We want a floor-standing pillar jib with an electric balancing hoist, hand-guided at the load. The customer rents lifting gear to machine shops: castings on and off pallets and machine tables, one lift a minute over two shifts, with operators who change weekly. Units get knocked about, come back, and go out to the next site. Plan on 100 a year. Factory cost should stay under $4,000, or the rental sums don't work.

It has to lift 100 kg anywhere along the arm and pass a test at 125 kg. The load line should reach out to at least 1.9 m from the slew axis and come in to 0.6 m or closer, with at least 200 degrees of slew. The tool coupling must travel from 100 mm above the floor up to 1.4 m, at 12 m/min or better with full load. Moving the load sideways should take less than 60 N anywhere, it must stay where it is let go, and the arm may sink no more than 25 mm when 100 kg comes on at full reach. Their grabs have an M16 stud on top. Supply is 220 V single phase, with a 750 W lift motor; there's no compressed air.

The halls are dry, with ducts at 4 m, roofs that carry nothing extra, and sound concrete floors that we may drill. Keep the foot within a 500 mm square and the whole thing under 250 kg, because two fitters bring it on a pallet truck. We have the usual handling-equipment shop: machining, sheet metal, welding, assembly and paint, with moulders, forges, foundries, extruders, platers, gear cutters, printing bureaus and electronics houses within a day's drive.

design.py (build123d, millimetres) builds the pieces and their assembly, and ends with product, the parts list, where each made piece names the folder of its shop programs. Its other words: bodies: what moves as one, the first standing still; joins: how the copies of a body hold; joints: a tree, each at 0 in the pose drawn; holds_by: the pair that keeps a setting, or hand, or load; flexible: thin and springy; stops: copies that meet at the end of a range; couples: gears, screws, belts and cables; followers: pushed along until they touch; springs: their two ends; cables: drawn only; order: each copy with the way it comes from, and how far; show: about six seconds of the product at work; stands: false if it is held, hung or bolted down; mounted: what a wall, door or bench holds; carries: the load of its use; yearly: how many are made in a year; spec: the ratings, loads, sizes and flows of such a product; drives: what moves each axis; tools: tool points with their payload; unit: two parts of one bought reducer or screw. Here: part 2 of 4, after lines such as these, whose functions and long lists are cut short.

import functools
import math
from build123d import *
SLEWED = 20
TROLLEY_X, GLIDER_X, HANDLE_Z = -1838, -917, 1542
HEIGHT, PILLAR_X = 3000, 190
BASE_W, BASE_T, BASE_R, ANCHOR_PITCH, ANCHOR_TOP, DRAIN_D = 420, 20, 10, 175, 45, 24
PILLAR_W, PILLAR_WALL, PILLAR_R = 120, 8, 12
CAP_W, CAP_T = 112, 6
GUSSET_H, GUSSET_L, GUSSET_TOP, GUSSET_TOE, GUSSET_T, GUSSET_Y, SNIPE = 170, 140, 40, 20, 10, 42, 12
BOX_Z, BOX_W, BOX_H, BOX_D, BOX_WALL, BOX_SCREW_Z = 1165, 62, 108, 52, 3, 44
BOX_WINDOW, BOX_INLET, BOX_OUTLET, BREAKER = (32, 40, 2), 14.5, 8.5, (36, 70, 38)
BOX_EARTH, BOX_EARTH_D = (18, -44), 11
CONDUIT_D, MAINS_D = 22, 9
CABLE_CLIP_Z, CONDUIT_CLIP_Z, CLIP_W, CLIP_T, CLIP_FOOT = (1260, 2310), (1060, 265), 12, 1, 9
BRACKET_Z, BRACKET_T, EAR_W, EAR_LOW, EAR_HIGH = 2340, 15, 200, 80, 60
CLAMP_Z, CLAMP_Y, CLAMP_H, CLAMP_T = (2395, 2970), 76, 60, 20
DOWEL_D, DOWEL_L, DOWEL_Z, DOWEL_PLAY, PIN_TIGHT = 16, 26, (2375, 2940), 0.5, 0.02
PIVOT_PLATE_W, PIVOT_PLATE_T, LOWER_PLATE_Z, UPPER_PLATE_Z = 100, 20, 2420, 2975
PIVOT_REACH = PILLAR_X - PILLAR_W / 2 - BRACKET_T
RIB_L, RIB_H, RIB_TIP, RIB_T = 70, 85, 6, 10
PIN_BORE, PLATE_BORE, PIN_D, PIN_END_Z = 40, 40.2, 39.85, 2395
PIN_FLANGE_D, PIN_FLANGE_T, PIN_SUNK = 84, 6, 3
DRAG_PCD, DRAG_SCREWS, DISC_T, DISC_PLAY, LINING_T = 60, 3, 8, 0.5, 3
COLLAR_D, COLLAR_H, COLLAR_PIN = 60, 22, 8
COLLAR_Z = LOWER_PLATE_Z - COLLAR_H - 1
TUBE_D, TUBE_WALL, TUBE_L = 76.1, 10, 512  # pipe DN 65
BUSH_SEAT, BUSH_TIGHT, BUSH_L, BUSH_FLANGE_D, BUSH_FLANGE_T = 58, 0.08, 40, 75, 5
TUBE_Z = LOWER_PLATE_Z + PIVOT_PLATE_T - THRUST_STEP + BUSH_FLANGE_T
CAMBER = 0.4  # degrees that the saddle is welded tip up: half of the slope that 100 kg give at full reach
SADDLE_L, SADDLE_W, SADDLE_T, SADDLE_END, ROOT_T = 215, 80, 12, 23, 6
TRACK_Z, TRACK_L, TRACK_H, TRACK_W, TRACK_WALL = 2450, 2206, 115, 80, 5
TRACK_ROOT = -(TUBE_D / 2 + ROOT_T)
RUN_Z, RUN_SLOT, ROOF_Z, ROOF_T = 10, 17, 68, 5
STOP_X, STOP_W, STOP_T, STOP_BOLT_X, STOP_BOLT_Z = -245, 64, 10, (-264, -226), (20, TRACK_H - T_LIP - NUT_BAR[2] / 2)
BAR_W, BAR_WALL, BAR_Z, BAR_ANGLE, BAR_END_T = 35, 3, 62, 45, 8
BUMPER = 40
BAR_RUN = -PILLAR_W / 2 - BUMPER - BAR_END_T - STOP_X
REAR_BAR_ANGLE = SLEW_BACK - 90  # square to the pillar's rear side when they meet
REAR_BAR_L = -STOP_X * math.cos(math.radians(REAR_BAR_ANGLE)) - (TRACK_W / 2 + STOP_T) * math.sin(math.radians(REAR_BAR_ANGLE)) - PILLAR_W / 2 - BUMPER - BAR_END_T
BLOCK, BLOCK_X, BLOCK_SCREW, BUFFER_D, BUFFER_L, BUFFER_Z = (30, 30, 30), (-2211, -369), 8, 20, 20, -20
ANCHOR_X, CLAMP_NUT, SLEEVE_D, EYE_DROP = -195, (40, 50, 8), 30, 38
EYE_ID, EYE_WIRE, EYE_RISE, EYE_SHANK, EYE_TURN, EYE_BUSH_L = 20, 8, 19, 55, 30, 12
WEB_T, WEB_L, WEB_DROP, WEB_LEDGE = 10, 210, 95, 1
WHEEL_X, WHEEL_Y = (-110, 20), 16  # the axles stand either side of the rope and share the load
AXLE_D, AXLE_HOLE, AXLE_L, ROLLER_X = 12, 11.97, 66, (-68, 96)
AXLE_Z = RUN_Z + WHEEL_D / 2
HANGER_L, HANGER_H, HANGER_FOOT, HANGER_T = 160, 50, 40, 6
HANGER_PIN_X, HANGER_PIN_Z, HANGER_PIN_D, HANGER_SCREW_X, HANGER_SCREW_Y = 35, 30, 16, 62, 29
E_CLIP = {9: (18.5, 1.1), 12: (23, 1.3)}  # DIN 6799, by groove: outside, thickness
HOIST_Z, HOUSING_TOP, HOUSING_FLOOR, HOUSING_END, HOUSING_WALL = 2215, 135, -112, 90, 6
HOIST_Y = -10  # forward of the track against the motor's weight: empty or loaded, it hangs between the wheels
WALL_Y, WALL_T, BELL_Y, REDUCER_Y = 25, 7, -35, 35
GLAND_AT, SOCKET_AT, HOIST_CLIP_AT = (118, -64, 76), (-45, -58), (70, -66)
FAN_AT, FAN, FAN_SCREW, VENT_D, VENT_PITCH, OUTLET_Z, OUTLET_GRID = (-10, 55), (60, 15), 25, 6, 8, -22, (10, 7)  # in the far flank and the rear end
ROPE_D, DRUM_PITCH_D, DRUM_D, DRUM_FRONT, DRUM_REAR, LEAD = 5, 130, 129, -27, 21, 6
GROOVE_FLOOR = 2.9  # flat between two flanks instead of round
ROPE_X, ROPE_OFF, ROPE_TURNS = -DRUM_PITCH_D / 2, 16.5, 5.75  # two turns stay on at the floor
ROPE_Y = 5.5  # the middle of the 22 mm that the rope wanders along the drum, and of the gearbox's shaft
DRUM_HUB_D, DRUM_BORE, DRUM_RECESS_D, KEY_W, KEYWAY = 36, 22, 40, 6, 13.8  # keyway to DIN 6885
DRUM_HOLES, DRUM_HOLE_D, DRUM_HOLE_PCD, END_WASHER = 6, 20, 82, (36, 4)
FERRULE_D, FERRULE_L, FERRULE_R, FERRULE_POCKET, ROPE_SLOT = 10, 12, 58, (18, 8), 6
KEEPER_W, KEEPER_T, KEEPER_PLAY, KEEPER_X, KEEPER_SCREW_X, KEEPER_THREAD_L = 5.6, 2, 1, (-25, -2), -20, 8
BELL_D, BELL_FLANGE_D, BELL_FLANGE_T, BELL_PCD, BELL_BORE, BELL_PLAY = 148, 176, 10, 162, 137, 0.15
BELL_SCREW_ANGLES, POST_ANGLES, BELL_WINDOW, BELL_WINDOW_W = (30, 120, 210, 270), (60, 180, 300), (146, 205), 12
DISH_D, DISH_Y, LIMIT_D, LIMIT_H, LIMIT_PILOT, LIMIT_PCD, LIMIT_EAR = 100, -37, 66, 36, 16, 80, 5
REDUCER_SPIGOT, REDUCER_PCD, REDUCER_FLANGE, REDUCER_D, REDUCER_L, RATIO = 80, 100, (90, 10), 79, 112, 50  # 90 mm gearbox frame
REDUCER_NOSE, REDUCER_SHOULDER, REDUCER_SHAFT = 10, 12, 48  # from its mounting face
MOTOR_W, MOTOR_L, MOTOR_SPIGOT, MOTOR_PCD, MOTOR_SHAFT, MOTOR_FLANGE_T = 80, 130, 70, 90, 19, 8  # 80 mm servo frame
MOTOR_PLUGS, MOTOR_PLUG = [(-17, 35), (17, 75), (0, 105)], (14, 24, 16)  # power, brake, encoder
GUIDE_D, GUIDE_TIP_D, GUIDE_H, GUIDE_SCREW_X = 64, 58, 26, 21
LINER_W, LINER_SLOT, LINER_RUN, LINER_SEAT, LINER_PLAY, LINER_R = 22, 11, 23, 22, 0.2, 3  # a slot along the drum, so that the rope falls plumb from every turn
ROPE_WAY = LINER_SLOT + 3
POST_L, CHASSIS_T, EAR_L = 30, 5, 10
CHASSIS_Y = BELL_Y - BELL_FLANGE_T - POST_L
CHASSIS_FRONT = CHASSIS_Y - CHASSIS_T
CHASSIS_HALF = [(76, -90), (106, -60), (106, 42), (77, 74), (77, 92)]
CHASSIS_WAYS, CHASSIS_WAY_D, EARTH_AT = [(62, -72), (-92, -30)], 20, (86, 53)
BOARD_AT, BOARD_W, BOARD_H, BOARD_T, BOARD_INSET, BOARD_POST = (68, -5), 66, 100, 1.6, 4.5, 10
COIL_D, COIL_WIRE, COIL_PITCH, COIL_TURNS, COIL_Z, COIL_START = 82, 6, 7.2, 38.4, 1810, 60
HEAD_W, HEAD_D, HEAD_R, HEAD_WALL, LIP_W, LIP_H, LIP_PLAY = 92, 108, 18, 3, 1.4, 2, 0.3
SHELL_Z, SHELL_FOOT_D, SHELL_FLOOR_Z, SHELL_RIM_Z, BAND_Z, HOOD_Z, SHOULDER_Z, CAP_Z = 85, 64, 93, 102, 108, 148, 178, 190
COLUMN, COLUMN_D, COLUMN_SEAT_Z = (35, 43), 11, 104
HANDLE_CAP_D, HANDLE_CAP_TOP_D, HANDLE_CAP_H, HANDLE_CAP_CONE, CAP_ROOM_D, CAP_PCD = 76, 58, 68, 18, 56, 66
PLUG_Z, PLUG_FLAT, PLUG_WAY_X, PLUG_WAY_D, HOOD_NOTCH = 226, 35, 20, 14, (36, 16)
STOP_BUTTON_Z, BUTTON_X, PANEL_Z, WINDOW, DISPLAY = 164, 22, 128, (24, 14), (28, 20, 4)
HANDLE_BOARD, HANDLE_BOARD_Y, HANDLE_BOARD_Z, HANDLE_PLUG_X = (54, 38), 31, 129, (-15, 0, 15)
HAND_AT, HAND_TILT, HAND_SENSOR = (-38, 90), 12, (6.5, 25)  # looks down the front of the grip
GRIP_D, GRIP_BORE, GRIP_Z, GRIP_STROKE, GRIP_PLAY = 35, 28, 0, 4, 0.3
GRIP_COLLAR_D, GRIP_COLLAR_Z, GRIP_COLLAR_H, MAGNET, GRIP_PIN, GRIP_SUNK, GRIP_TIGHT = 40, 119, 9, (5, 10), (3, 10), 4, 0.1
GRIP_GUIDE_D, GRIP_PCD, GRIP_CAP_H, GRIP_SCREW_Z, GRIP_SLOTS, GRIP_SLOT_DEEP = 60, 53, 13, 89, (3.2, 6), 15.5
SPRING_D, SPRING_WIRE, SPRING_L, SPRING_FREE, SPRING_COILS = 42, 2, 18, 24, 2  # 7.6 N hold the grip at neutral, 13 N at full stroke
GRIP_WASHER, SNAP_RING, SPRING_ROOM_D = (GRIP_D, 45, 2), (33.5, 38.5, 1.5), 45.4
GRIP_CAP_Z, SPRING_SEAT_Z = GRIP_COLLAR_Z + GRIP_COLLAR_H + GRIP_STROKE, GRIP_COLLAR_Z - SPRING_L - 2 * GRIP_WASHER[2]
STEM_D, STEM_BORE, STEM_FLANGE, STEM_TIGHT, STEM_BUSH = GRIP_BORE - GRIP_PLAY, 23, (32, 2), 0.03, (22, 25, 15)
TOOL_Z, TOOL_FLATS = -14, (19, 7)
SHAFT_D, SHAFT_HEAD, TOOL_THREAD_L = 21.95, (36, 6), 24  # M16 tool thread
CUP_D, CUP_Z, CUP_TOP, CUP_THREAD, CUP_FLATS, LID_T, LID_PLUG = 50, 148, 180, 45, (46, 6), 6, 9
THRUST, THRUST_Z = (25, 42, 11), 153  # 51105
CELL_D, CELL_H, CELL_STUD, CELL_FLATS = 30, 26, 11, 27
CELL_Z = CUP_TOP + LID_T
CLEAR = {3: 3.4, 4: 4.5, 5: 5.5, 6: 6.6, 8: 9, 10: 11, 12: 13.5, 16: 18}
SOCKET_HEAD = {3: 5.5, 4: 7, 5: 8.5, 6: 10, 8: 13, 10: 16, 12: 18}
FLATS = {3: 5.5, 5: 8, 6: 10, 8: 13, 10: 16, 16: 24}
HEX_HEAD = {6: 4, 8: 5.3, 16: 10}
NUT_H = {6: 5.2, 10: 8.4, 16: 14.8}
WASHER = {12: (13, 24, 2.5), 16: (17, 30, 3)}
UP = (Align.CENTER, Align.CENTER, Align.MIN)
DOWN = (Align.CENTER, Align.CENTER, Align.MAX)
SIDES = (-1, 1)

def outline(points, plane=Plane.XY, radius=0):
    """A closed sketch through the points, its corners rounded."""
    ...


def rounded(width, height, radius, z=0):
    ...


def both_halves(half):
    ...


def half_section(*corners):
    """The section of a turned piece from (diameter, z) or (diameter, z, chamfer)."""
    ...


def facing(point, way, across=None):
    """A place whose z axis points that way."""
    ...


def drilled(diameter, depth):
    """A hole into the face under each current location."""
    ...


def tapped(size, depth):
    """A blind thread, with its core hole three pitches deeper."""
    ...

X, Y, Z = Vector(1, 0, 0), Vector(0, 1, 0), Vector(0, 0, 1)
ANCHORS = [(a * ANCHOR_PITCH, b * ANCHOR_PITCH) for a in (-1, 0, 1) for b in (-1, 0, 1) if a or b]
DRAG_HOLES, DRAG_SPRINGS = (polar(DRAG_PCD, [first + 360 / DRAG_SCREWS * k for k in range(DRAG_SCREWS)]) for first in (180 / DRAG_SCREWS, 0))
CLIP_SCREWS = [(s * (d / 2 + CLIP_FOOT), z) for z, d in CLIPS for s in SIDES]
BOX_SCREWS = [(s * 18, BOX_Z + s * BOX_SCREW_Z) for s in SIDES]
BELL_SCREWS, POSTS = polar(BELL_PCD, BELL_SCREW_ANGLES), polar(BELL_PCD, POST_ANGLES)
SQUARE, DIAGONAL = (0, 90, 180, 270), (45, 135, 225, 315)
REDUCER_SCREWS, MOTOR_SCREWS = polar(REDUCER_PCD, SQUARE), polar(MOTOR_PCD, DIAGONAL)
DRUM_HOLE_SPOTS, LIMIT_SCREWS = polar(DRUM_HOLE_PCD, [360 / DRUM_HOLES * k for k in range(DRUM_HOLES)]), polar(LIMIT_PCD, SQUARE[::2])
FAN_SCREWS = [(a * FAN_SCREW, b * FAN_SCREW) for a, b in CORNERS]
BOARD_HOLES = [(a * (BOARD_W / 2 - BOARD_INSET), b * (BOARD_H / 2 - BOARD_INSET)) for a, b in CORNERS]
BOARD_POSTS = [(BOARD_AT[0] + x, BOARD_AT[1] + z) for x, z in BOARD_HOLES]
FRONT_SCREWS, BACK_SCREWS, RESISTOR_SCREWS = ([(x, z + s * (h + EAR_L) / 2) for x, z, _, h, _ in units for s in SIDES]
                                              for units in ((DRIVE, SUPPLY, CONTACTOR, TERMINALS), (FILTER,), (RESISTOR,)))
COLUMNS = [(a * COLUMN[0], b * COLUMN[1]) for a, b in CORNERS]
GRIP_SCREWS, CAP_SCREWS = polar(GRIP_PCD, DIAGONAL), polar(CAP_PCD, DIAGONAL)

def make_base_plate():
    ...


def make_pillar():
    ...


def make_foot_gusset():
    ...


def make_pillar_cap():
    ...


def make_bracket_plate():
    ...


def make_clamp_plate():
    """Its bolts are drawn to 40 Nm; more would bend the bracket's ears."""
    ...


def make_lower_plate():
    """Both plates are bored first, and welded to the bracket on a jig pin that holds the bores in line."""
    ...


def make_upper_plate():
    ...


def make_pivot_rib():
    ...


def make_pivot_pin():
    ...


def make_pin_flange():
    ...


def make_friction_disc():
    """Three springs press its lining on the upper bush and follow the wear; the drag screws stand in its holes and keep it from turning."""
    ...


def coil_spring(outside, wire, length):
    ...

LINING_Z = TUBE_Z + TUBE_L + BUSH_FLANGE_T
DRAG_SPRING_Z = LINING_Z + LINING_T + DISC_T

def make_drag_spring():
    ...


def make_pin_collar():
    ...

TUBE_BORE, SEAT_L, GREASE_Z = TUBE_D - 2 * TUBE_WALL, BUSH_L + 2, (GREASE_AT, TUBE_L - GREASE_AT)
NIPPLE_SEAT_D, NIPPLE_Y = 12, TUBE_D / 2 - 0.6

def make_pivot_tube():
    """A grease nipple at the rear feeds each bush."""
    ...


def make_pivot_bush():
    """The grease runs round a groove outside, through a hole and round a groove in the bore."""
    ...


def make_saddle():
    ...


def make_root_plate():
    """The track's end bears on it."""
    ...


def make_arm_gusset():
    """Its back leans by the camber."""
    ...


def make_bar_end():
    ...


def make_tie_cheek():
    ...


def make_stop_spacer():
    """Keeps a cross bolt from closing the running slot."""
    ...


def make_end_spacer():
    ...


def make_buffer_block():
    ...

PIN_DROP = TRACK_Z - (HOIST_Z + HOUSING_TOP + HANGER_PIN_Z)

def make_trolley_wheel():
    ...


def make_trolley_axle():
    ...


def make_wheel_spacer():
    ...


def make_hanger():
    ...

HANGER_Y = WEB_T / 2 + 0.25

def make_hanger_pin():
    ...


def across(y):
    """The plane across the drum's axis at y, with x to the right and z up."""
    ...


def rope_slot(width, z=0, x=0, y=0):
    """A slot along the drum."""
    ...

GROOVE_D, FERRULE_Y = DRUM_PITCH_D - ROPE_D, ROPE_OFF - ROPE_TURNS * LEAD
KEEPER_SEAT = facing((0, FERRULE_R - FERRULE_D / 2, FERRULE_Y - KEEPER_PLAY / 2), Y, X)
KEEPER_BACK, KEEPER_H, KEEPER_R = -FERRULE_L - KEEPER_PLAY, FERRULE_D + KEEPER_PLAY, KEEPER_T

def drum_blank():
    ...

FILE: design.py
def make_rope_drum():
    """Keyed on the gearbox's shaft, whose bearings carry it. One layer of rope lies in a left-hand groove, and its ferrule in a pocket of the rim."""
    first, flank, (long, beside) = ROPE_OFF + 2.5 * LEAD, 2.4, FERRULE_POCKET
    mouth = GROOVE_FLOOR / 2 + flank * math.tan(math.radians(30))
    groove = [(GROOVE_D / 2, -GROOVE_FLOOR / 2), (GROOVE_D / 2 + flank, -mouth), (GROOVE_D / 2 + flank, mouth), (GROOVE_D / 2, GROOVE_FLOOR / 2)]
    with BuildPart() as turn:
        with BuildLine() as path:
            Helix(LEAD, LEAD, GROOVE_D / 2, lefthand=True)
        sweep(outline(groove, Plane.XZ), path.line, is_frenet=True)
    with BuildPart() as drum:
        add(Rot(0, 0, 100) * drum_blank())
        for k in range(round((DRUM_REAR - DRUM_FRONT) / LEAD) + 4):
            add(Pos(0, 0, first - k * LEAD) * turn.part, mode=Mode.SUBTRACT)
        with Locations(*DRUM_HOLE_SPOTS):
            Hole(DRUM_HOLE_D / 2)
        with Locations((-ROPE_SLOT, FERRULE_R - ROPE_D / 2, FERRULE_Y)):
            Box(DRUM_D / 2, DRUM_D / 2, ROPE_SLOT, align=(Align.MIN, Align.MIN, Align.CENTER), mode=Mode.SUBTRACT)
        pocket = [(-long, DRUM_FRONT - ROPE_SLOT), (0, DRUM_FRONT - ROPE_SLOT), (0, FERRULE_Y + beside), (-long, FERRULE_Y + beside)]
        extrude(outline(pocket, across(FERRULE_R - FERRULE_D / 2), ROPE_SLOT / 2), DRUM_D / 2, dir=Y, mode=Mode.SUBTRACT)
        Box(KEYWAY, KEY_W, DRUM_D, align=(Align.MIN, Align.CENTER, Align.CENTER), mode=Mode.SUBTRACT)
        with Locations(KEEPER_SEAT * Pos(-ROPE_SLOT, 0, 0)):
            Box(DRUM_D / 2, ROPE_SLOT, DRUM_D / 2, align=(Align.MAX, Align.CENTER, Align.MIN), mode=Mode.SUBTRACT)
        with Locations(KEEPER_SEAT * Pos(KEEPER_SCREW_X, 0, 0)):
            drilled(3, KEEPER_THREAD_L)
    return drum.part


def make_rope_keeper():
    """Keeps the ferrule in its pocket while the rope is slack. Its foot lies in a slot of the drum and cannot turn."""
    (heel, nose), riser, top = KEEPER_X, KEEPER_BACK - KEEPER_T, KEEPER_H + KEEPER_T
    inner, outer = [(riser, KEEPER_T), (KEEPER_BACK, KEEPER_H)], [(KEEPER_BACK, 0), (riser, top)]
    with BuildPart() as keeper:
        with BuildSketch(Plane.XZ) as sketch:
            Polygon((heel, 0), outer[0], inner[1], (nose, KEEPER_H), (nose, top), outer[1], inner[0], (heel, KEEPER_T), align=None)
            for corners, radius in ((inner, KEEPER_R), (outer, KEEPER_R + KEEPER_T)):
                fillet([sketch.vertices().sort_by_distance((*corner, 0))[0] for corner in corners], radius)
        extrude(amount=KEEPER_W / 2, both=True)
        with Locations((KEEPER_SCREW_X, 0, KEEPER_T)):
            drilled(CLEAR[3], KEEPER_T)
    return keeper.part


def make_drum_washer():
    """Draws the drum against the shoulder of the gearbox's shaft."""
    with BuildPart() as washer:
        Cylinder(END_WASHER[0] / 2, END_WASHER[1], align=UP)
        Hole(CLEAR[8] / 2)
    return washer.part


BELL_END, BELL_FLOOR, BELL_FRONT = DRUM_REAR + 1, DRUM_FRONT - 4, BELL_Y - BELL_FLANGE_T


def bell_blank():
    spigot = BELL_D - BELL_PLAY
    outside = [(DISH_D, BELL_FRONT, 1), (BELL_FLANGE_D, BELL_FRONT, 1), (BELL_FLANGE_D, BELL_Y), (spigot, BELL_Y), (spigot, -WALL_Y), (BELL_D - 1, -WALL_Y + 2), (BELL_D - 1, BELL_END, 1)]
    inside = [(BELL_BORE, BELL_END, 0.5), (BELL_BORE, BELL_FLOOR), (LIMIT_PILOT, BELL_FLOOR), (LIMIT_PILOT, DISH_Y), (DISH_D, DISH_Y)]
    with BuildPart() as blank:
        revolve(half_section(*outside, *inside), Axis.Z)
    return blank.part


def make_drum_bell():
    """Its skirt keeps the rope in the groove, and it carries the limit switch and the chassis. Its y points down in the hoist."""
    with BuildPart() as bell:
        add(bell_blank())
        with Locations(*[(x, -z, BELL_Y) for x, z in BELL_SCREWS]):
            drilled(CLEAR[6], BELL_FLANGE_T)
        with Locations(*[(x, -z, BELL_Y) for x, z in POSTS]):
            drilled(5, BELL_FLANGE_T)
        with Locations(*[(x, y, BELL_FLOOR) for x, y in LIMIT_SCREWS]):
            drilled(4, BELL_FLOOR - DISH_Y)
        with BuildSketch(Plane.XY.offset(BELL_END)):
            SlotArc(Edge.make_circle((BELL_BORE + BELL_D) / 4, Plane.XY, *BELL_WINDOW), BELL_WINDOW_W)
        extrude(amount=-WALL_Y + 2 - BELL_END, mode=Mode.SUBTRACT)
    return bell.part


def make_limit_coupling():
    """Bridges the drum's recess on two pegs in its holes, and turns the limit switch by the flat of its shaft."""
    thick, peg = DRUM_FRONT - BELL_FLOOR - 0.5, DRUM_HOLE_D - 0.6
    with BuildPart() as bridge:
        with BuildSketch():
            SlotCenterToCenter(DRUM_HOLE_PCD, DRUM_HOLE_D + 4)
        extrude(amount=-thick)
        with GridLocations(DRUM_HOLE_PCD, 0, 2, 1):
            Cylinder(peg / 2, 10, align=UP)
        chamfer(bridge.edges().group_by(Axis.Z)[-1], 1)
        Cylinder(16 / 2, 3.5, align=UP)
        with BuildSketch():
            Circle(3.1)
            split(bisect_by=Plane.YZ.offset(1.6), keep=Keep.BOTTOM)
        extrude(amount=4, both=True, mode=Mode.SUBTRACT)
    return bridge.part


def guide_blank():
    with BuildPart() as blank:
        revolve(half_section((0, -GUIDE_H), (GUIDE_TIP_D, -GUIDE_H, 2), (GUIDE_D, 0), (0, 0)), Axis.Z)
    return blank.part


def make_rope_guide():
    with BuildPart() as guide:
        add(guide_blank())
        extrude(rope_slot(LINER_W), -LINER_SEAT, mode=Mode.SUBTRACT)
        extrude(rope_slot(ROPE_WAY + 4), -GUIDE_H, mode=Mode.SUBTRACT)
        with Locations(*[facing((s * GUIDE_SCREW_X, 0, -GUIDE_H), -Z) for s in SIDES]):
            drilled(10, 8)
            drilled(CLEAR[5], GUIDE_H)
    return guide.part


LINER_H = LINER_SEAT - LINER_PLAY


def make_rope_liner():
    """Shut in between guide and housing. The rope touches it only when pulled aside, and the ferrule passes its slot."""
    with BuildPart() as liner:
        extrude(rope_slot(LINER_W - LINER_PLAY), LINER_H)
        extrude(rope_slot(LINER_SLOT), LINER_H, mode=Mode.SUBTRACT)
        fillet([edge for face in liner.faces().filter_by(Axis.Z) for edge in face.inner_wires()[0].edges()], LINER_R)
    return liner.part


def make_chassis():
    with BuildPart() as chassis:
        extrude(outline(both_halves(CHASSIS_HALF), radius=5), CHASSIS_T)
        for spots, diameter in ((POSTS, CLEAR[5]), (CHASSIS_WAYS, CHASSIS_WAY_D), (BOARD_POSTS, 3), ([*FRONT_SCREWS, *BACK_SCREWS, EARTH_AT], 4)):
            with Locations(*spots):
                Hole(diameter / 2)
    return chassis.part


def make_control_board():
    with BuildPart() as board:
        extrude(rounded(BOARD_W, BOARD_H, 2), BOARD_T)
        with Locations(*BOARD_HOLES):
            Hole(3.2 / 2)
    return board.part


# ---------------------------------------------------------------- handle; all pieces share its axis and heights

HANDLE_TOP, CELL_TOP = CAP_Z + HANDLE_CAP_H, CELL_Z + CELL_H


def handle_cap_blank():
    with BuildPart() as blank:
        revolve(half_section((CAP_ROOM_D, CAP_Z, 0.5), (HANDLE_CAP_D, CAP_Z, 0.5), (HANDLE_CAP_D, HANDLE_TOP - HANDLE_CAP_CONE), (HANDLE_CAP_TOP_D, HANDLE_TOP),
                             (10, HANDLE_TOP), (10, HANDLE_TOP - 22), (8.5, HANDLE_TOP - 22), (8.5, CELL_TOP + 15), (10, CELL_TOP + 15), (10, CELL_TOP), (CAP_ROOM_D, CELL_TOP)), Axis.Z)
    return blank.part


def make_handle_cap():
    """Carries the load from the rope's stud to the load cell; the shells hang from it."""
    with BuildPart() as cap:
        add(handle_cap_blank())
        with Locations(*[facing((x, y, CAP_Z), -Z) for x, y in CAP_SCREWS]):
            tapped(4, 10)
        with Locations(facing((PLUG_WAY_X, 0, CELL_TOP), -Z)):
            drilled(PLUG_WAY_D, PLUG_Z - CELL_TOP + 9)
        with Locations(facing((PLUG_FLAT, 0, PLUG_Z), X)):
            Cylinder(12.5, HANDLE_CAP_D / 2 - PLUG_FLAT, align=UP, mode=Mode.SUBTRACT)
            drilled(16, 14)
            drilled(14.5, 17)
    return cap.part


def head_section(z, inward=0):
    return rounded(HEAD_W - 2 * inward, HEAD_D - 2 * inward, HEAD_R - inward, z)


def lip_ring(z, play=0):
    """The tongue on the band's rims, or with play the rebate for it."""
    outer, inner = HEAD_WALL - LIP_W - play, HEAD_WALL + play
    with BuildSketch(Plane.XY.offset(z)) as ring:
        RectangleRounded(HEAD_W - 2 * outer, HEAD_D - 2 * outer, HEAD_R - outer)
        RectangleRounded(HEAD_W - 2 * inner, HEAD_D - 2 * inner, HEAD_R - inner, mode=Mode.SUBTRACT)
    return ring.sketch


def make_handle_hood():
    top_wall = CAP_Z - 4
    with BuildPart() as hood:
        loft([head_section(HOOD_Z), rounded(HEAD_W - 3, HEAD_D, HEAD_R, SHOULDER_Z), rounded(HANDLE_CAP_D + 6, HANDLE_CAP_D + 8, 36, CAP_Z)], ruled=True)
        loft([head_section(HOOD_Z, HEAD_WALL), rounded(HEAD_W - 3 - 2 * HEAD_WALL, HEAD_D - 2 * HEAD_WALL, HEAD_R - HEAD_WALL, SHOULDER_Z - 1.5),
              rounded(HANDLE_CAP_D + 1, HANDLE_CAP_D + 6, 32, top_wall)], ruled=True, mode=Mode.SUBTRACT)
        with Locations(*[(x, y, HOOD_Z) for x, y in COLUMNS]):
            Cylinder(COLUMN_D / 2 + 1.5, 13, align=UP)
            Cylinder(5 / 2, 10, align=UP, mode=Mode.SUBTRACT)
        with Locations(*[(s * (HANDLE_BOARD[0] / 2 - 0.5), HANDLE_BOARD_Y - 2, HOOD_Z) for s in SIDES]):
            Box(3, HEAD_D / 2 - HANDLE_BOARD_Y, 8, align=(Align.CENTER, Align.MIN, Align.MIN))  # keep the board in its slots
        extrude(lip_ring(HOOD_Z, LIP_PLAY), LIP_H + LIP_PLAY, mode=Mode.SUBTRACT)
        with Locations((0, 0, CAP_Z)):
            drilled(CAP_ROOM_D, 4)
            Box(*HOOD_NOTCH, 4, align=(Align.MIN, Align.CENTER, Align.MAX), mode=Mode.SUBTRACT)  # for the leads
        with Locations(*[(x, y, CAP_Z) for x, y in CAP_SCREWS]):
            drilled(CLEAR[4], 4)
        with Locations(facing((0, -HEAD_D / 2, STOP_BUTTON_Z), -Y)):
            drilled(16.2, HEAD_WALL)
    return hood.part


def make_handle_band():
    height = HOOD_Z - BAND_Z
    with BuildPart() as band:
        extrude(head_section(BAND_Z), height)
        extrude(head_section(BAND_Z, HEAD_WALL), height, mode=Mode.SUBTRACT)
        extrude(lip_ring(BAND_Z - LIP_H), height + 2 * LIP_H)
        with Locations(*[(x, y, BAND_Z) for x, y in COLUMNS]):
            Cylinder(COLUMN_D / 2 + 1, height, align=UP)
            Cylinder(CLEAR[4] / 2, height, align=UP, mode=Mode.SUBTRACT)
        with Locations(*[(s * (HANDLE_BOARD[0] / 2 + 0.5), HANDLE_BOARD_Y - 2, BAND_Z) for s in SIDES]):
            Box(4, HEAD_D / 2 - HANDLE_BOARD_Y, height, align=(Align.CENTER, Align.MIN, Align.MIN))
        with Locations((0, HANDLE_BOARD_Y + BOARD_T / 2, HOOD_Z)):
            Box(HANDLE_BOARD[0] + 0.4, BOARD_T + 0.4, HOOD_Z - HANDLE_BOARD_Z + HANDLE_BOARD[1] / 2, align=DOWN, mode=Mode.SUBTRACT)
        with Locations(facing((0, -HEAD_D / 2, PANEL_Z), -Y, X)):
            Box(*WINDOW, HEAD_WALL, align=DOWN, mode=Mode.SUBTRACT)
            with GridLocations(2 * BUTTON_X, 0, 2, 1):
                drilled(8.2, HEAD_WALL)
    return band.part


HAND = facing((0, *HAND_AT), Z.rotate(Axis.X, HAND_TILT), X)


def make_handle_bowl():
    """Its boss centres the grip guide, seats the lower washer and stops the grip's snap ring."""
    with BuildPart() as bowl:
        loft([rounded(SHELL_FOOT_D, SHELL_FOOT_D, SHELL_FOOT_D / 2 - 2, SHELL_Z), head_section(SHELL_RIM_Z), head_section(BAND_Z)], ruled=True)
        loft([rounded(SHELL_FOOT_D + 2, SHELL_FOOT_D + 8, SHELL_FOOT_D / 2 - 4, SHELL_FLOOR_Z), head_section(SHELL_RIM_Z + 2.5, HEAD_WALL), head_section(BAND_Z, HEAD_WALL)],
             ruled=True, mode=Mode.SUBTRACT)
        with Locations(*[(x, y, BAND_Z) for x, y in COLUMNS]):
            Cylinder(COLUMN_D / 2 + 1, BAND_Z - SHELL_RIM_Z + 3, align=DOWN)
            drilled(CLEAR[4], BAND_Z - SHELL_Z)
        with Locations(*[(x, y, COLUMN_SEAT_Z) for x, y in COLUMNS]):
            drilled(8, COLUMN_SEAT_Z - SHELL_Z)
        extrude(lip_ring(BAND_Z, LIP_PLAY), -LIP_H - LIP_PLAY, mode=Mode.SUBTRACT)
        with Locations((0, 0, SPRING_SEAT_Z)):
            Cylinder(SPRING_ROOM_D / 2 - 0.2, SPRING_SEAT_Z - SHELL_FLOOR_Z, align=DOWN)
            drilled(GRIP_COLLAR_D, SNAP_RING[2] + GRIP_STROKE)
            drilled(GRIP_D + 1, SPRING_SEAT_Z - SHELL_Z)
        for z, diameter in ((SHELL_FLOOR_Z, CLEAR[4]), (GRIP_SCREW_Z, 8)):
            with Locations(*[(x, y, z) for x, y in GRIP_SCREWS]):
                drilled(diameter, z - SHELL_Z)
        with Locations(HAND * Pos(0, 0, 14)):
            Cylinder(HAND_SENSOR[0] / 2 + 2.5, 10, align=DOWN)
            drilled(HAND_SENSOR[0] + 0.2, HAND_SENSOR[1])
    return bowl.part


def make_handle_board():
    with BuildPart() as board:
        extrude(rounded(*HANDLE_BOARD, 1), BOARD_T)
    return board.part


GRIP_MIDDLE, SNAP_GROOVE = GRIP_COLLAR_Z + GRIP_COLLAR_H / 2, 1.6


def grip_blank():
    outside, top = GRIP_D - GRIP_PLAY, GRIP_COLLAR_Z + GRIP_COLLAR_H
    with BuildPart() as blank:
        revolve(half_section((GRIP_BORE, GRIP_Z), (outside, GRIP_Z, 1.5), (outside, GRIP_COLLAR_Z), (GRIP_COLLAR_D, GRIP_COLLAR_Z), (GRIP_COLLAR_D, top, 0.5), (GRIP_BORE, top, 0.5)), Axis.Z)
    return blank.part


def make_grip():
    """Collar and snap ring stand as far apart as the head's two shoulders, so that one spring between two washers holds it at neutral.
    The collar holds the sensors' magnet at the rear and a pin against turning at the front."""
    low = SPRING_SEAT_Z - SNAP_GROOVE
    with BuildPart() as grip:
        add(grip_blank())
        revolve(half_section((SNAP_RING[0], low), (GRIP_D, low), (GRIP_D, SPRING_SEAT_Z), (SNAP_RING[0], SPRING_SEAT_Z)), Axis.Z, mode=Mode.SUBTRACT)
        for s, (diameter, _) in zip(SIDES, (GRIP_PIN, MAGNET)):
            with Locations(facing((0, s * GRIP_COLLAR_D / 2, GRIP_MIDDLE), s * Y)):
                drilled(diameter - GRIP_TIGHT, GRIP_SUNK)
    return grip.part


def grip_guide_blank():
    collar = GRIP_COLLAR_D + 0.6
    with BuildPart() as blank:
        revolve(half_section((SPRING_ROOM_D, SHELL_FLOOR_Z, 0.5), (GRIP_GUIDE_D, SHELL_FLOOR_Z, 0.5), (GRIP_GUIDE_D, GRIP_CAP_Z, 0.5), (collar, GRIP_CAP_Z, 0.5),
                             (collar, GRIP_COLLAR_Z), (SPRING_ROOM_D, GRIP_COLLAR_Z)), Axis.Z)
    return blank.part


def make_grip_guide():
    """Slotted for the grip's pin and magnet."""
    with BuildPart() as guide:
        add(grip_guide_blank())
        with Locations(*[(x, y, GRIP_CAP_Z) for x, y in GRIP_SCREWS]):
            drilled(CLEAR[4], GRIP_CAP_Z - SHELL_FLOOR_Z)
        for s, width in zip(SIDES, GRIP_SLOTS):
            with Locations((0, s * GRIP_GUIDE_D / 2, GRIP_CAP_Z)):
                Box(width, GRIP_GUIDE_D / 2, GRIP_SLOT_DEEP, align=DOWN, mode=Mode.SUBTRACT)
    return guide.part


GRIP_CAP_TOP = GRIP_CAP_Z + GRIP_CAP_H
STEM_Z, STEM_TOP = GRIP_Z - GRIP_STROKE, GRIP_CAP_TOP + STEM_FLANGE[1]


def grip_cap_blank():
    bore = STEM_D - STEM_TIGHT
    with BuildPart() as blank:
        revolve(half_section((bore, GRIP_CAP_Z), (GRIP_GUIDE_D, GRIP_CAP_Z, 0.5), (GRIP_GUIDE_D, GRIP_CAP_TOP, 0.5), (bore, GRIP_CAP_TOP, 0.6)), Axis.Z)
    return blank.part


def make_grip_cap():
    with BuildPart() as cap:
        add(grip_cap_blank())
        with Locations(*[(x, y, GRIP_CAP_TOP) for x, y in GRIP_SCREWS]):
            drilled(4, GRIP_CAP_H)
    return cap.part


def make_grip_stem():
    """Fixed in the head: the grip slides outside it, and the load shaft turns in a bush at each of its ends, so that a load off centre never leans on the grip."""
    (flange, _), (_, seat, long) = STEM_FLANGE, STEM_BUSH
    with BuildPart() as stem:
        revolve(half_section((seat, STEM_Z, 0.3), (STEM_D, STEM_Z, 0.5), (STEM_D, GRIP_CAP_TOP), (flange, GRIP_CAP_TOP), (flange, STEM_TOP, 0.3), (seat, STEM_TOP, 0.3),
                             (seat, STEM_TOP - long), (STEM_BORE, STEM_TOP - long), (STEM_BORE, STEM_Z + long), (seat, STEM_Z + long)), Axis.Z)
    return stem.part


def make_grip_spring():
    return coil_spring(SPRING_D, SPRING_WIRE, SPRING_L)

SHAFT_HEAD_Z = THRUST_Z + THRUST[2]
SHAFT_TOP = SHAFT_HEAD_Z + SHAFT_HEAD[1]


def shaft_blank():
    seat, step = THRUST[0] - 0.02, THRUST_Z + THRUST[2] / 2
    with BuildPart() as blank:
        revolve(half_section((0, TOOL_Z), (SHAFT_D, TOOL_Z, 0.5), (SHAFT_D, step), (seat, step, 0.5), (seat, SHAFT_HEAD_Z), (SHAFT_HEAD[0], SHAFT_HEAD_Z),
                             (SHAFT_HEAD[0], SHAFT_TOP, 0.5), (0, SHAFT_TOP)), Axis.Z)
    return blank.part


def make_load_shaft():
    """Hangs on the thrust bearing by its own head. A spanner holds it by the flats below the grip while a tool is screwed in."""
    with BuildPart() as shaft:
        add(shaft_blank())
        with Locations(*[(s * TOOL_FLATS[0], 0, TOOL_Z) for s in SIDES]):
            Box(TOOL_FLATS[0], SHAFT_D, TOOL_FLATS[1], align=UP, mode=Mode.SUBTRACT)
        with Locations(facing((0, 0, TOOL_Z), -Z)):
            tapped(16, TOOL_THREAD_L)
    return shaft.part


CUP_THREAD_L, CUP_CORE, CUP_HOLE = LID_PLUG + 2, CUP_THREAD - 1.6, 24


def cup_blank():
    with BuildPart() as blank:
        revolve(half_section((CUP_HOLE, CUP_Z), (CUP_D, CUP_Z, 0.5), (CUP_D, CUP_TOP, 0.3), (CUP_THREAD, CUP_TOP), (CUP_THREAD, CUP_TOP - CUP_THREAD_L), (CUP_CORE, CUP_TOP - CUP_THREAD_L),
                             (CUP_CORE, THRUST_Z), (CUP_HOLE, THRUST_Z)), Axis.Z)
    return blank.part


def make_swivel_cup():
    """The bearing's lower washer floats in it and centres itself on the shaft."""
    with BuildPart() as cup:
        add(cup_blank())
        with Locations(*[(s * CUP_FLATS[0], 0, CUP_Z) for s in SIDES]):
            Box(CUP_FLATS[0], CUP_D, CUP_FLATS[1], align=UP, mode=Mode.SUBTRACT)
    return cup.part


LID_RELIEF = (CUP_THREAD - 2.4, 2.5)


def lid_blank():
    neck, wide = LID_RELIEF
    with BuildPart() as blank:
        revolve(half_section((10, CUP_TOP - LID_PLUG), (CUP_THREAD, CUP_TOP - LID_PLUG, 1), (CUP_THREAD, CUP_TOP - wide), (neck, CUP_TOP - wide), (neck, CUP_TOP),
                             (CUP_D, CUP_TOP), (CUP_D, CELL_Z, 0.5), (10, CELL_Z)), Axis.Z)
    return blank.part


def make_swivel_lid():
    """Its flats tighten it in the cup and, before the hood goes on, on the load cell."""
    with BuildPart() as lid:
        add(lid_blank())
        with Locations(*[(s * CUP_FLATS[0], 0, CUP_TOP) for s in SIDES]):
            Box(CUP_FLATS[0], CUP_D, LID_T, align=UP, mode=Mode.SUBTRACT)
    return lid.part


# ---------------------------------------------------------------- bought parts


def hexagon(flats, height, z=0):
    with BuildPart() as prism:
        with BuildSketch(Plane.XY.offset(z)):
            RegularPolygon(flats / 2, 6, major_radius=False)
        extrude(amount=height)
    return prism.part


@functools.cache
def make_cap_screw(size, length):
    with BuildPart() as screw:
        revolve(half_section((0, -length), (size, -length, 0.1 * size), (size, 0), (SOCKET_HEAD[size], 0), (SOCKET_HEAD[size], size, 0.1 * size), (0, size)), Axis.Z)
        add(hexagon(0.8 * size, size / 2, size / 2), mode=Mode.SUBTRACT)
    return screw.part


@functools.cache
def make_button_screw(length):
    with BuildPart() as screw:
        revolve(half_section((0, -length), (4, -length, 0.4), (4, 0), (7.6, 0), (7.6, 0.4), (6.6, 1.2), (3.4, 2.2), (0, 2.2)), Axis.Z)
        add(hexagon(2.5, 1.3, 0.9), mode=Mode.SUBTRACT)
    return screw.part


@functools.cache
def make_grease_nipple():
    with BuildPart() as nipple:
        revolve(half_section((0, -5.5), (6, -5.5), (6, 3), (4.5, 4), (4.5, 6), (6.5, 7.5), (6.5, 9), (4, 10.5), (0, 10.5)), Axis.Z)
        add(hexagon(7, 3))
    return nipple.part


@functools.cache
def make_hex_bolt(size, length):
    with BuildPart() as bolt:
        add(hexagon(FLATS[size], HEX_HEAD[size]))
        Cylinder(size / 2, length, align=DOWN)
    return bolt.part


@functools.cache
def make_nut(size, insert=False):
    with BuildPart() as nut:
        add(hexagon(FLATS[size], NUT_H[size]))
        if insert:
            Cylinder(0.45 * FLATS[size], NUT_H[size] + 0.3 * size, align=UP)
        Hole(size / 2)
    return nut.part


@functools.cache
def ring(bore, outside, height):
    with BuildPart() as piece:
        Cylinder(outside / 2, height, align=UP)
        if bore:
            Hole(bore / 2)
    return piece.part


@functools.cache
def make_dowel():
    with BuildPart() as dowel:
        revolve(half_section((0, 0), (DOWEL_D, 0, 1.6), (DOWEL_D, DOWEL_L, 1.6), (0, DOWEL_L)), Axis.Z)
    return dowel.part


def make_washer(size):
    return ring(*WASHER[size])


def make_inner_ring(bore, outside, width):
    return ring(bore, bore + 0.32 * (outside - bore), width)


def make_outer_ring(bore, outside, width):
    return ring(bore + 0.32 * (outside - bore) + 0.2, outside, width)


@functools.cache
def make_e_clip(groove):
    outside, thickness = E_CLIP[groove]
    with BuildPart() as clip:
        add(ring(groove, outside, thickness))
        Box(outside, 0.84 * groove, thickness, align=(Align.MIN, Align.CENTER, Align.MIN), mode=Mode.SUBTRACT)
    return clip.part


@functools.cache
def open_ring(bore, outside, thickness):
    with BuildPart() as clip:
        add(ring(bore, outside, thickness))
        Box(outside, 4, thickness, align=(Align.MIN, Align.CENTER, Align.MIN), mode=Mode.SUBTRACT)
    return clip.part


@functools.cache
def make_insert(size, length):
    with BuildPart() as insert:
        Cylinder((size + 1) / 2, length, align=DOWN)
        Hole(size / 2)
    return insert.part


@functools.cache
def make_post(size, length, stud):
    with BuildPart() as post:
        add(hexagon(FLATS[size], length))
        Cylinder(size / 2, stud, align=DOWN)
        with Locations((0, 0, length)):
            drilled(size, 2 * size + 1)
    return post.part


@functools.cache
def make_saddle_clip(diameter):
    """Lies on z = 0 and spans a cable along y."""
    with BuildPart() as clip:
        with BuildSketch(Plane.XZ):
            Rectangle(diameter + 2 * CLIP_FOOT + 10, CLIP_T, align=(Align.CENTER, Align.MIN))
            for size, mode in ((diameter + 2 * CLIP_T, Mode.ADD), (diameter, Mode.SUBTRACT)):
                Rectangle(size, diameter / 2, align=(Align.CENTER, Align.MIN), mode=mode)
                with Locations((0, diameter / 2)):
                    Circle(size / 2, mode=mode)
            split(bisect_by=Plane.XZ, keep=Keep.BOTTOM)
        extrude(amount=CLIP_W / 2, both=True)
        with GridLocations(diameter + 2 * CLIP_FOOT, 0, 2, 1):
            Hole(CLEAR[4] / 2)
    return clip.part


def make_breaker_box():
    """Its back lies on z = 0, and y points up."""
    with BuildPart() as box:
        extrude(rounded(BOX_W, BOX_H, 6), BOX_D - 10)
        extrude(rounded(BOX_W - 2 * BOX_WALL, BOX_H - 2 * BOX_WALL, 3, BOX_WALL), BOX_D, mode=Mode.SUBTRACT)
        with Locations(*[(x, z - BOX_Z) for x, z in BOX_SCREWS]):
            Hole(CLEAR[4] / 2)
        with Locations(BOX_EARTH):
            Hole(BOX_EARTH_D / 2)
        for s, diameter, z in ((1, MAINS_D, BOX_OUTLET), (-1, CONDUIT_D, BOX_INLET)):
            with Locations(facing((0, s * BOX_H / 2, z), s * Y)):
                drilled(diameter + 0.4, BOX_WALL)
    return box.part


def make_box_gland(diameter):
    return ring(diameter + 0.4, diameter + 6, diameter)


def make_breaker_lid():
    with BuildPart() as lid:
        extrude(rounded(BOX_W, BOX_H, 6, BOX_D - 10), 10)
        fillet(lid.edges().group_by(Axis.Z)[-1], 4)
        extrude(rounded(BOX_W - 2 * BOX_WALL, BOX_H - 2 * BOX_WALL, 3, BOX_D - 10), 10 - BOX_WALL, mode=Mode.SUBTRACT)
        extrude(rounded(*BOX_WINDOW), BOX_D, mode=Mode.SUBTRACT)
    return lid.part


def make_breaker_flap():
    with BuildPart() as flap:
        extrude(rounded(*BOX_WINDOW, BOX_D - BOX_WALL), 2 * BOX_WALL)
    return flap.part


def make_breaker():
    with BuildPart() as breaker:
        with Locations((0, 0, BOX_WALL)):
            Box(*BREAKER, align=UP)
            Box(28, 8, BREAKER[2] + 6, align=UP)
    return breaker.part


@functools.cache
def make_bumper():
    with BuildPart() as bumper:
        extrude(rounded(BUMPER, BUMPER, 4), BUMPER)
        fillet(bumper.edges().group_by(Axis.Z)[-1], 3)
        Cylinder(8 / 2, 10, align=DOWN)
    return bumper.part


@functools.cache
def make_buffer():
    with BuildPart() as buffer:
        revolve(half_section((0, -8), (6, -8), (6, 0), (BUFFER_D, 0), (BUFFER_D, BUFFER_L, 1.5), (0, BUFFER_L)), Axis.Z)
    return buffer.part


@functools.cache
def make_eye_bolt():
    with BuildPart() as bolt:
        Cylinder(8 / 2, EYE_SHANK, align=DOWN)
        Cone(10, 7, 6, align=UP)
        with Locations((0, 0, EYE_RISE)):
            Torus((EYE_ID + EYE_WIRE) / 2, EYE_WIRE / 2, rotation=(0, 90, 0))
    return bolt.part


ADAPTER_L, COUPLING_Z = 24, 74


def make_reducer_case():
    """Its mounting face lies on z = 0, and the motor's on z = REDUCER_L."""
    with BuildPart() as case:
        Cylinder(REDUCER_SPIGOT / 2 - 0.01, REDUCER_NOSE, align=DOWN)
        extrude(rounded(REDUCER_FLANGE[0], REDUCER_FLANGE[0], 10).rotate(Axis.Z, 45), REDUCER_FLANGE[1])
        Cylinder(REDUCER_D / 2, REDUCER_L - ADAPTER_L, align=UP)
        extrude(rounded(MOTOR_W, MOTOR_W, 8, REDUCER_L - ADAPTER_L), ADAPTER_L)
        Hole(30.1 / 2)
        for z in (10, 80):
            with Locations((0, 0, z - 0.05)):
                Cylinder(44.1 / 2, 14.1, align=UP, mode=Mode.SUBTRACT)
        with Locations(*[(x, y, REDUCER_FLANGE[1]) for x, y in REDUCER_SCREWS]):
            drilled(CLEAR[6], REDUCER_FLANGE[1])
        with Locations((0, 0, REDUCER_L)):
            drilled(MOTOR_SPIGOT, 4)
            with Locations(*MOTOR_SCREWS):
                drilled(6, 16)
    return case.part


KEY_L, KEY_Z, SHAFT_THREAD_L = 32, -(REDUCER_SHOULDER + REDUCER_SHAFT) / 2, 19


def make_reducer_output():
    seat, end, shoulder = DRUM_BORE - 0.02, -REDUCER_SHAFT, -REDUCER_SHOULDER
    with BuildPart() as shaft:
        revolve(half_section((0, end), (seat, end, 1), (seat, shoulder), (30, shoulder), (30, 10), (44, 10), (44, 24), (30, 24), (30, 45), (12.1, 45), (12.1, 30), (0, 30)), Axis.Z)
        with Locations(facing((0, 0, end), -Z)):
            drilled(8, SHAFT_THREAD_L)
        add(make_drum_key(), mode=Mode.SUBTRACT)
    return shaft.part


def make_drum_key():
    with BuildPart() as key:
        with BuildSketch(Plane.YZ.offset(7.5)):
            with Locations((0, KEY_Z)):
                SlotOverall(KEY_L, KEY_W, rotation=90)
        extrude(amount=KEY_W)
    return key.part


def make_reducer_input():
    with BuildPart() as hub:
        revolve(half_section((0, 30.1), (12, 30.1), (12, 45.1), (30, 45.1), (30, 80), (44, 80), (44, 94), (30, 94), (30, REDUCER_L - 5),
                             (MOTOR_SHAFT, REDUCER_L - 5), (MOTOR_SHAFT, COUPLING_Z), (0, COUPLING_Z)), Axis.Z)
        with Locations((0, 0, COUPLING_Z)):
            Box(12.3, KEY_W, REDUCER_L, align=(Align.MIN, Align.CENTER, Align.MIN), mode=Mode.SUBTRACT)
    return hub.part


def make_motor_stator():
    """Its flange lies on z = 0; brake and encoder are in the rear half, and the plugs stand toward -y."""
    with BuildPart() as motor:
        extrude(rounded(MOTOR_W, MOTOR_W, 8), MOTOR_FLANGE_T)
        extrude(outline(both_halves([(14, -40), (40, -14), (40, 14), (14, 40)]), radius=10), MOTOR_L)
        Cylinder(MOTOR_SPIGOT / 2 - 0.01, 3, align=DOWN)
        for x, z in MOTOR_PLUGS:
            with Locations((x, -24, z)):
                Box(MOTOR_PLUG[0], MOTOR_PLUG[2] + 16, MOTOR_PLUG[1], align=(Align.CENTER, Align.MAX, Align.CENTER))
        with Locations(facing((0, 0, -3), -Z)):
            drilled(40.1, 70)
        with Locations(*[(x, y, MOTOR_FLANGE_T) for x, y in MOTOR_SCREWS]):
            drilled(CLEAR[6], MOTOR_FLANGE_T)
    return motor.part


def make_motor_rotor():
    with BuildPart() as rotor:
        revolve(half_section((0, -35), (MOTOR_SHAFT, -35, 1), (MOTOR_SHAFT, -2), (40, -2), (40, 66), (0, 66)), Axis.Z)
        with Locations((0, 0, -32)):
            Box(12, KEY_W, 25, align=(Align.MIN, Align.CENTER, Align.MIN))
    return rotor.part


def make_limit_switch():
    """Its face lies on z = 0. Inside, a gear turns two cams, each of which forces a contact open."""
    with BuildPart() as case:
        revolve(half_section((0, -LIMIT_H), (LIMIT_D, -LIMIT_H, 3), (LIMIT_D, 0), (LIMIT_PILOT - 0.1, 0), (LIMIT_PILOT - 0.1, 4, 0.5), (6.05, 4), (6.05, -20), (0, -20)), Axis.Z)
        with BuildSketch():
            SlotCenterToCenter(LIMIT_PCD, 12)
            Circle(LIMIT_PILOT / 2, mode=Mode.SUBTRACT)
            with Locations(*LIMIT_SCREWS):
                Circle(CLEAR[4] / 2, mode=Mode.SUBTRACT)
        extrude(amount=-LIMIT_EAR)
    return case.part


def make_limit_shaft():
    with BuildPart() as shaft:
        revolve(half_section((0, -19.5), (6, -19.5), (6, 13.5, 0.5), (0, 13.5)), Axis.Z)
        with Locations((1.5, 0, 5)):
            Box(3, 6, 15, align=(Align.MIN, Align.CENTER, Align.MIN), mode=Mode.SUBTRACT)
    return shaft.part


def make_fan():
    side, deep = FAN
    with BuildPart() as fan:
        extrude(rounded(side, side, 4), -deep)
        Hole(side / 2 - 1.5)
        with Locations(*FAN_SCREWS):
            Hole(4 / 2)
        with Locations((0, 0, -deep)):
            Cylinder(12, deep - 2, align=UP)
            Box(side - 1, 3, 2, align=UP)
            Box(3, side - 1, 2, align=UP)
    return fan.part


def make_unit(x, z, width, height, depth):
    """An electric unit on a foot with two ears."""
    with BuildPart() as unit:
        extrude(rounded(width, height, 2), depth)
        extrude(rounded(min(width, 24), height + 2 * EAR_L, 2), 3)
        with Locations(*[(0, s * (height + EAR_L) / 2, 3) for s in SIDES]):
            drilled(CLEAR[4], 3)
    return unit.part


@functools.cache
def make_grommet():
    hole, barb, flange, lip = CHASSIS_WAY_D, CHASSIS_WAY_D + 1.6, CHASSIS_WAY_D + 4, 2
    with BuildPart() as grommet:
        revolve(half_section((hole - 4, -CHASSIS_T - lip), (barb, -CHASSIS_T - lip, 1), (barb, -CHASSIS_T), (hole, -CHASSIS_T), (hole, 0), (flange, 0), (flange, lip, 1), (hole - 4, lip)), Axis.Z)
    return grommet.part


def make_gland():
    with BuildPart() as gland:
        Cylinder(16 / 2, 8, align=DOWN)
        add(hexagon(19, 3.5))
        revolve(half_section((0, 0), (15, 0), (15, 5.5), (21, 5.5), (21, 19), (15, 25), (0, 25)), Axis.Z)
        Hole(MAINS_D / 2 + 0.1)
    return gland.part


@functools.cache
def make_socket():
    with BuildPart() as socket:
        revolve(half_section((0, -14), (12, -14), (12, -8), (16, -8), (16, 0), (12, 0), (12, 12), (0, 12)), Axis.Z)
        add(hexagon(19, 4))
    return socket.part


PLUG_OUT, PLUG_TAIL = 20, 22


@functools.cache
def make_plug():
    """An angled plug on the socket's thread; its cable leaves along +x."""
    with BuildPart() as plug:
        revolve(half_section((12, 4.5), (16, 4.5), (16, PLUG_OUT + 7, 3), (0, PLUG_OUT + 7), (0, 12), (12, 12)), Axis.Z)
        with Locations(facing((0, 0, PLUG_OUT), X)):
            Cone(6.5, 5.5, PLUG_TAIL, align=UP)
    return plug.part


def make_coil():
    with BuildPart() as coil:
        with BuildLine() as path:
            Helix(COIL_PITCH, COIL_PITCH * COIL_TURNS, COIL_D / 2)
        with BuildSketch(Plane(path.line @ 0, z_dir=path.line % 0)):
            Circle(COIL_WIRE / 2)
        sweep(is_frenet=True)
    return coil.part


STUD_TOP = 48


def make_rope_stud():
    with BuildPart() as stud:
        Cylinder(10 / 2, 18, align=DOWN)
        add(hexagon(16, 8))
        Cylinder(9 / 2, STUD_TOP, align=UP)
    return stud.part


def make_load_cell():
    with BuildPart() as cell:
        revolve(half_section((0, -CELL_STUD), (10, -CELL_STUD), (10, 0), (CELL_D, 0, 3), (CELL_D, CELL_H, 3), (10, CELL_H), (10, CELL_H + CELL_STUD), (0, CELL_H + CELL_STUD)), Axis.Z)
        with Locations(*[(s * CELL_FLATS, 0, 0) for s in SIDES]):
            Box(CELL_FLATS, CELL_D, CELL_H, align=UP, mode=Mode.SUBTRACT)
    return cell.part


@functools.cache
def make_button(thread, head, high, deep):
    with BuildPart() as button:
        revolve(half_section((0, -deep), (thread, -deep), (thread, 0), (thread + 3, 0), (thread + 3, 2), (0.7 * head, 2), (0.7 * head, high / 2),
                             (head, high / 2), (head, high, high / 6), (0, high)), Axis.Z)
    return button.part


def make_display():
    with BuildPart() as display:
        Box(*DISPLAY, align=DOWN)
        Box(WINDOW[0] - 0.4, WINDOW[1] - 0.4, 1.5, align=UP)
    return display.part


# ---------------------------------------------------------------- places

HINGE = Rot(0, 0, -SLEWED)
PILLAR = HINGE * Pos(PILLAR_X, 0, 0)
BOX = PILLAR * facing((0, -PILLAR_W / 2, BOX_Z), -Y, X)
SADDLE_TOP = TRACK_Z + TRACK_H + SADDLE_T
CAMBERED = Pos(-TUBE_D / 2, 0, SADDLE_TOP) * Rot(0, CAMBER, 0) * Pos(TUBE_D / 2, 0, -SADDLE_TOP)
TRACK = CAMBERED * Pos(0, 0, TRACK_Z)
BAR = TRACK * Pos(STOP_X, -TRACK_W / 2 - STOP_T, BAR_Z) * Rot(0, 0, -BAR_ANGLE)
REAR_BAR = TRACK * Pos(STOP_X, TRACK_W / 2 + STOP_T, BAR_Z) * Rot(0, 0, REAR_BAR_ANGLE)
BAR_TIPS = [TRACK * facing((STOP_X + BAR_RUN, -TRACK_W / 2 - STOP_T - BAR_RUN, BAR_Z), X, Y), REAR_BAR * facing((REAR_BAR_L, 0, 0), X, Y)]
BLOCKS = [TRACK * Pos(x, 0, ROOF_Z) * Rot(0, 0, turn) for x, turn in zip(BLOCK_X, (0, 180))]
EYES = [TRACK * facing((x, 0, -EYE_DROP), -Z, X.rotate(Axis.Z, EYE_TURN)) for x in (ANCHOR_X, GLIDER_X)]
TROLLEY = TRACK * Pos(TROLLEY_X, 0, 0)
WHEELS = [TROLLEY * facing((x, 0, AXLE_Z), s * Y, X) for x in WHEEL_X for s in SIDES]
ROLLERS = [TROLLEY * Pos(x, 0, WEB_LEDGE + 1) for x in ROLLER_X]
HOIST = CAMBERED * Pos(TROLLEY_X, HOIST_Y, HOIST_Z)
HANGER_PINS = [TROLLEY * facing((s * HANGER_PIN_X, -HANGER_Y - HANGER_T, -PIN_DROP), Y, X) for s in SIDES]
DRUM = HOIST * Rot(-90, 0, 0)
REDUCER, MOTOR = DRUM * Pos(0, 0, REDUCER_Y), DRUM * Pos(0, 0, REDUCER_Y + REDUCER_L)
COVERS = [HOIST * facing((0, s * HOUSING_END, 0), s * Y, -s * X) for s in SIDES]
GUIDE = HOIST * Pos(ROPE_X, ROPE_Y, HOUSING_FLOOR)
CHASSIS = HOIST * facing((0, CHASSIS_FRONT, 0), -Y, X)
ROPE_EXIT = (HOIST * Pos(ROPE_X, ROPE_OFF, HOUSING_FLOOR - LINER_SEAT)).position
HANDLE = Pos(ROPE_EXIT.X, ROPE_EXIT.Y, HANDLE_Z)
COIL = HANDLE * Pos(0, 0, COIL_Z - HANDLE_Z) * Rot(0, 0, COIL_START)
SOCKETS = [HOIST * facing((*SOCKET_AT, HOUSING_FLOOR), -Z, -X), HANDLE * facing((PLUG_FLAT, 0, PLUG_Z), X, Z)]
BUTTONS = [HANDLE * facing((s * BUTTON_X, -HEAD_D / 2, PANEL_Z), -Y) for s in SIDES]
STOP_BUTTON = HANDLE * facing((0, -HEAD_D / 2, STOP_BUTTON_Z), -Y)
PIN_TOP = UPPER_PLATE_Z + PIVOT_PLATE_T
CLAMP_BOLTS = [(s * CLAMP_Y, z) for z in CLAMP_Z for s in SIDES]
FERRULE = DRUM * facing((0, FERRULE_R, FERRULE_Y), -X)


def behind(x, z, height=0):
    """A place on the chassis's rear face."""
    return HOIST * facing((x, CHASSIS_Y + height, z), Y, -X)


def on_pad(x, z, height=0):
    """A place on the resistor's pad, which takes its heat into the housing."""
    return HOIST * facing((x, REDUCER_Y + height, z), Y, -X)


if __name__ == "__main__":
    foot_gusset, clamp_plate, pivot_rib, pivot_bush = make_foot_gusset(), make_clamp_plate(), make_pivot_rib(), make_pivot_bush()
    arm_gusset, tie_cheek, buffer_block, hanger, hanger_pin = make_arm_gusset(), make_tie_cheek(), make_buffer_block(), make_hanger(), make_hanger_pin()
    stop_spacer, end_spacer, bar_end, drag_spring = make_stop_spacer(), make_end_spacer(), make_bar_end(), make_drag_spring()
    wheel, axle, wheel_spacer = make_trolley_wheel(), make_trolley_axle(), make_wheel_spacer()
    assembly = Compound(children=[
        PILLAR * make_base_plate(),  # Base plate-1
        PILLAR * Pos(0, 0, BASE_T) * make_pillar(),  # Pillar-1
        *[PILLAR * Rot(0, 0, a) * facing((PILLAR_W / 2, s * GUSSET_Y + GUSSET_T / 2, BASE_T), -Y, X) * foot_gusset for a in SQUARE for s in SIDES],  # Foot gusset
        PILLAR * Pos(0, 0, HEIGHT - CAP_T) * make_pillar_cap(),  # Pillar cap-1
        *[PILLAR * Pos(x, y, 0) * ring(0, 16, ANCHOR_TOP) for x, y in ANCHORS],  # Anchor stud
        *[PILLAR * Pos(x, y, BASE_T) * make_washer(16) for x, y in ANCHORS],  # Anchor washer
        *[PILLAR * Pos(x, y, BASE_T + WASHER[16][2]) * make_nut(16) for x, y in ANCHORS],  # Anchor nut
        BOX * make_breaker_box(),  # Breaker box-1
        BOX * facing((0, -BOX_H / 2, BOX_INLET), -Y) * make_box_gland(CONDUIT_D),  # Inlet gland-1
        BOX * facing((0, BOX_H / 2, BOX_OUTLET), Y) * make_box_gland(MAINS_D),  # Outlet gland-1
        BOX * make_breaker(),  # Breaker-1
        BOX * make_breaker_lid(),  # Breaker lid-1
        BOX * make_breaker_flap(),  # Breaker flap-1
        *[BOX * Pos(x, z - BOX_Z, BOX_WALL) * make_cap_screw(4, 10) for x, z in BOX_SCREWS],  # Box screw
        BOX * Pos(*BOX_EARTH) * ring(4.3, 9, 1),  # Pillar earth lug-1
        BOX * Pos(*BOX_EARTH, 1) * make_cap_screw(4, 6),  # Pillar earth screw-1
        *[BOX * Pos(0, z - BOX_Z, 0) * make_saddle_clip(MAINS_D) for z in CABLE_CLIP_Z],  # Cable clip
        *[BOX * Pos(0, z - BOX_Z, 0) * make_saddle_clip(CONDUIT_D) for z in CONDUIT_CLIP_Z],  # Conduit clip
        *[BOX * Pos(x, z - BOX_Z, CLIP_T) * make_cap_screw(4, 8) for x, z in CLIP_SCREWS],  # Clip screw
        HINGE * facing((PIVOT_REACH, 0, BRACKET_Z), X, Y) * make_bracket_plate(),  # Bracket plate-1
        *[HINGE * facing((PIVOT_REACH, 0, z), X) * make_dowel() for z in DOWEL_Z],  # Bracket dowel
        HINGE * Pos(0, 0, LOWER_PLATE_Z) * make_lower_plate(),  # Lower plate-1
        HINGE * Pos(0, 0, UPPER_PLATE_Z) * make_upper_plate(),  # Upper plate-1
        *[HINGE * facing((PIVOT_REACH, y, z), -Y, -X) * pivot_rib for z in (LOWER_PLATE_Z, UPPER_PLATE_Z) for y in (RIB_T - PIVOT_PLATE_W / 2, PIVOT_PLATE_W / 2)],  # Pivot rib
        *[HINGE * facing((PILLAR_X + PILLAR_W / 2, 0, z), X, Y) * clamp_plate for z in CLAMP_Z],  # Clamp plate
        *[HINGE * facing((PIVOT_REACH - WASHER[16][2], y, z), -X, Z) * make_hex_bolt(16, 160) for y, z in CLAMP_BOLTS],  # Clamp bolt
        *[HINGE * facing((PIVOT_REACH, y, z), -X) * make_washer(16) for y, z in CLAMP_BOLTS],  # Clamp washer
        HINGE * Pos(0, 0, PIN_END_Z) * make_pivot_pin(),  # Pivot pin-1
        HINGE * Pos(0, 0, PIN_TOP) * make_pin_flange(),  # Pin flange-1
        HINGE * Pos(0, 0, LINING_Z) * ring(PIN_BORE + 1, BUSH_FLANGE_D, LINING_T),  # Friction lining-1
        HINGE * Pos(0, 0, LINING_Z + LINING_T) * make_friction_disc(),  # Friction disc-1
        *[HINGE * Pos(x, y, DRAG_SPRING_Z) * drag_spring for x, y in DRAG_SPRINGS],  # Drag spring
        *[HINGE * Pos(x, y, PIN_TOP + PIN_FLANGE_T) * make_hex_bolt(8, 35) for x, y in DRAG_HOLES],  # Drag screw
        HINGE * Pos(0, 0, COLLAR_Z) * make_pin_collar(),  # Pin collar-1
        HINGE * facing((-COLLAR_D / 2, 0, COLLAR_Z + COLLAR_H / 2), X) * ring(0, COLLAR_PIN, COLLAR_D),  # Collar pin-1
        Pos(0, 0, TUBE_Z) * make_pivot_tube(),  # Pivot tube-1
        *[facing((0, 0, z), way) * pivot_bush for z, way in ((TUBE_Z - BUSH_FLANGE_T, Z), (TUBE_Z + TUBE_L + BUSH_FLANGE_T, -Z))],  # Pivot bush
        *[facing((0, NIPPLE_Y, TUBE_Z + z), Y) * make_grease_nipple() for z in GREASE_Z],  # Grease nipple
        TRACK * Pos(0, 0, TRACK_H) * make_saddle(),  # Saddle-1
        TRACK * facing((TRACK_ROOT, 0, 0), X, Y) * make_root_plate(),  # Root plate-1
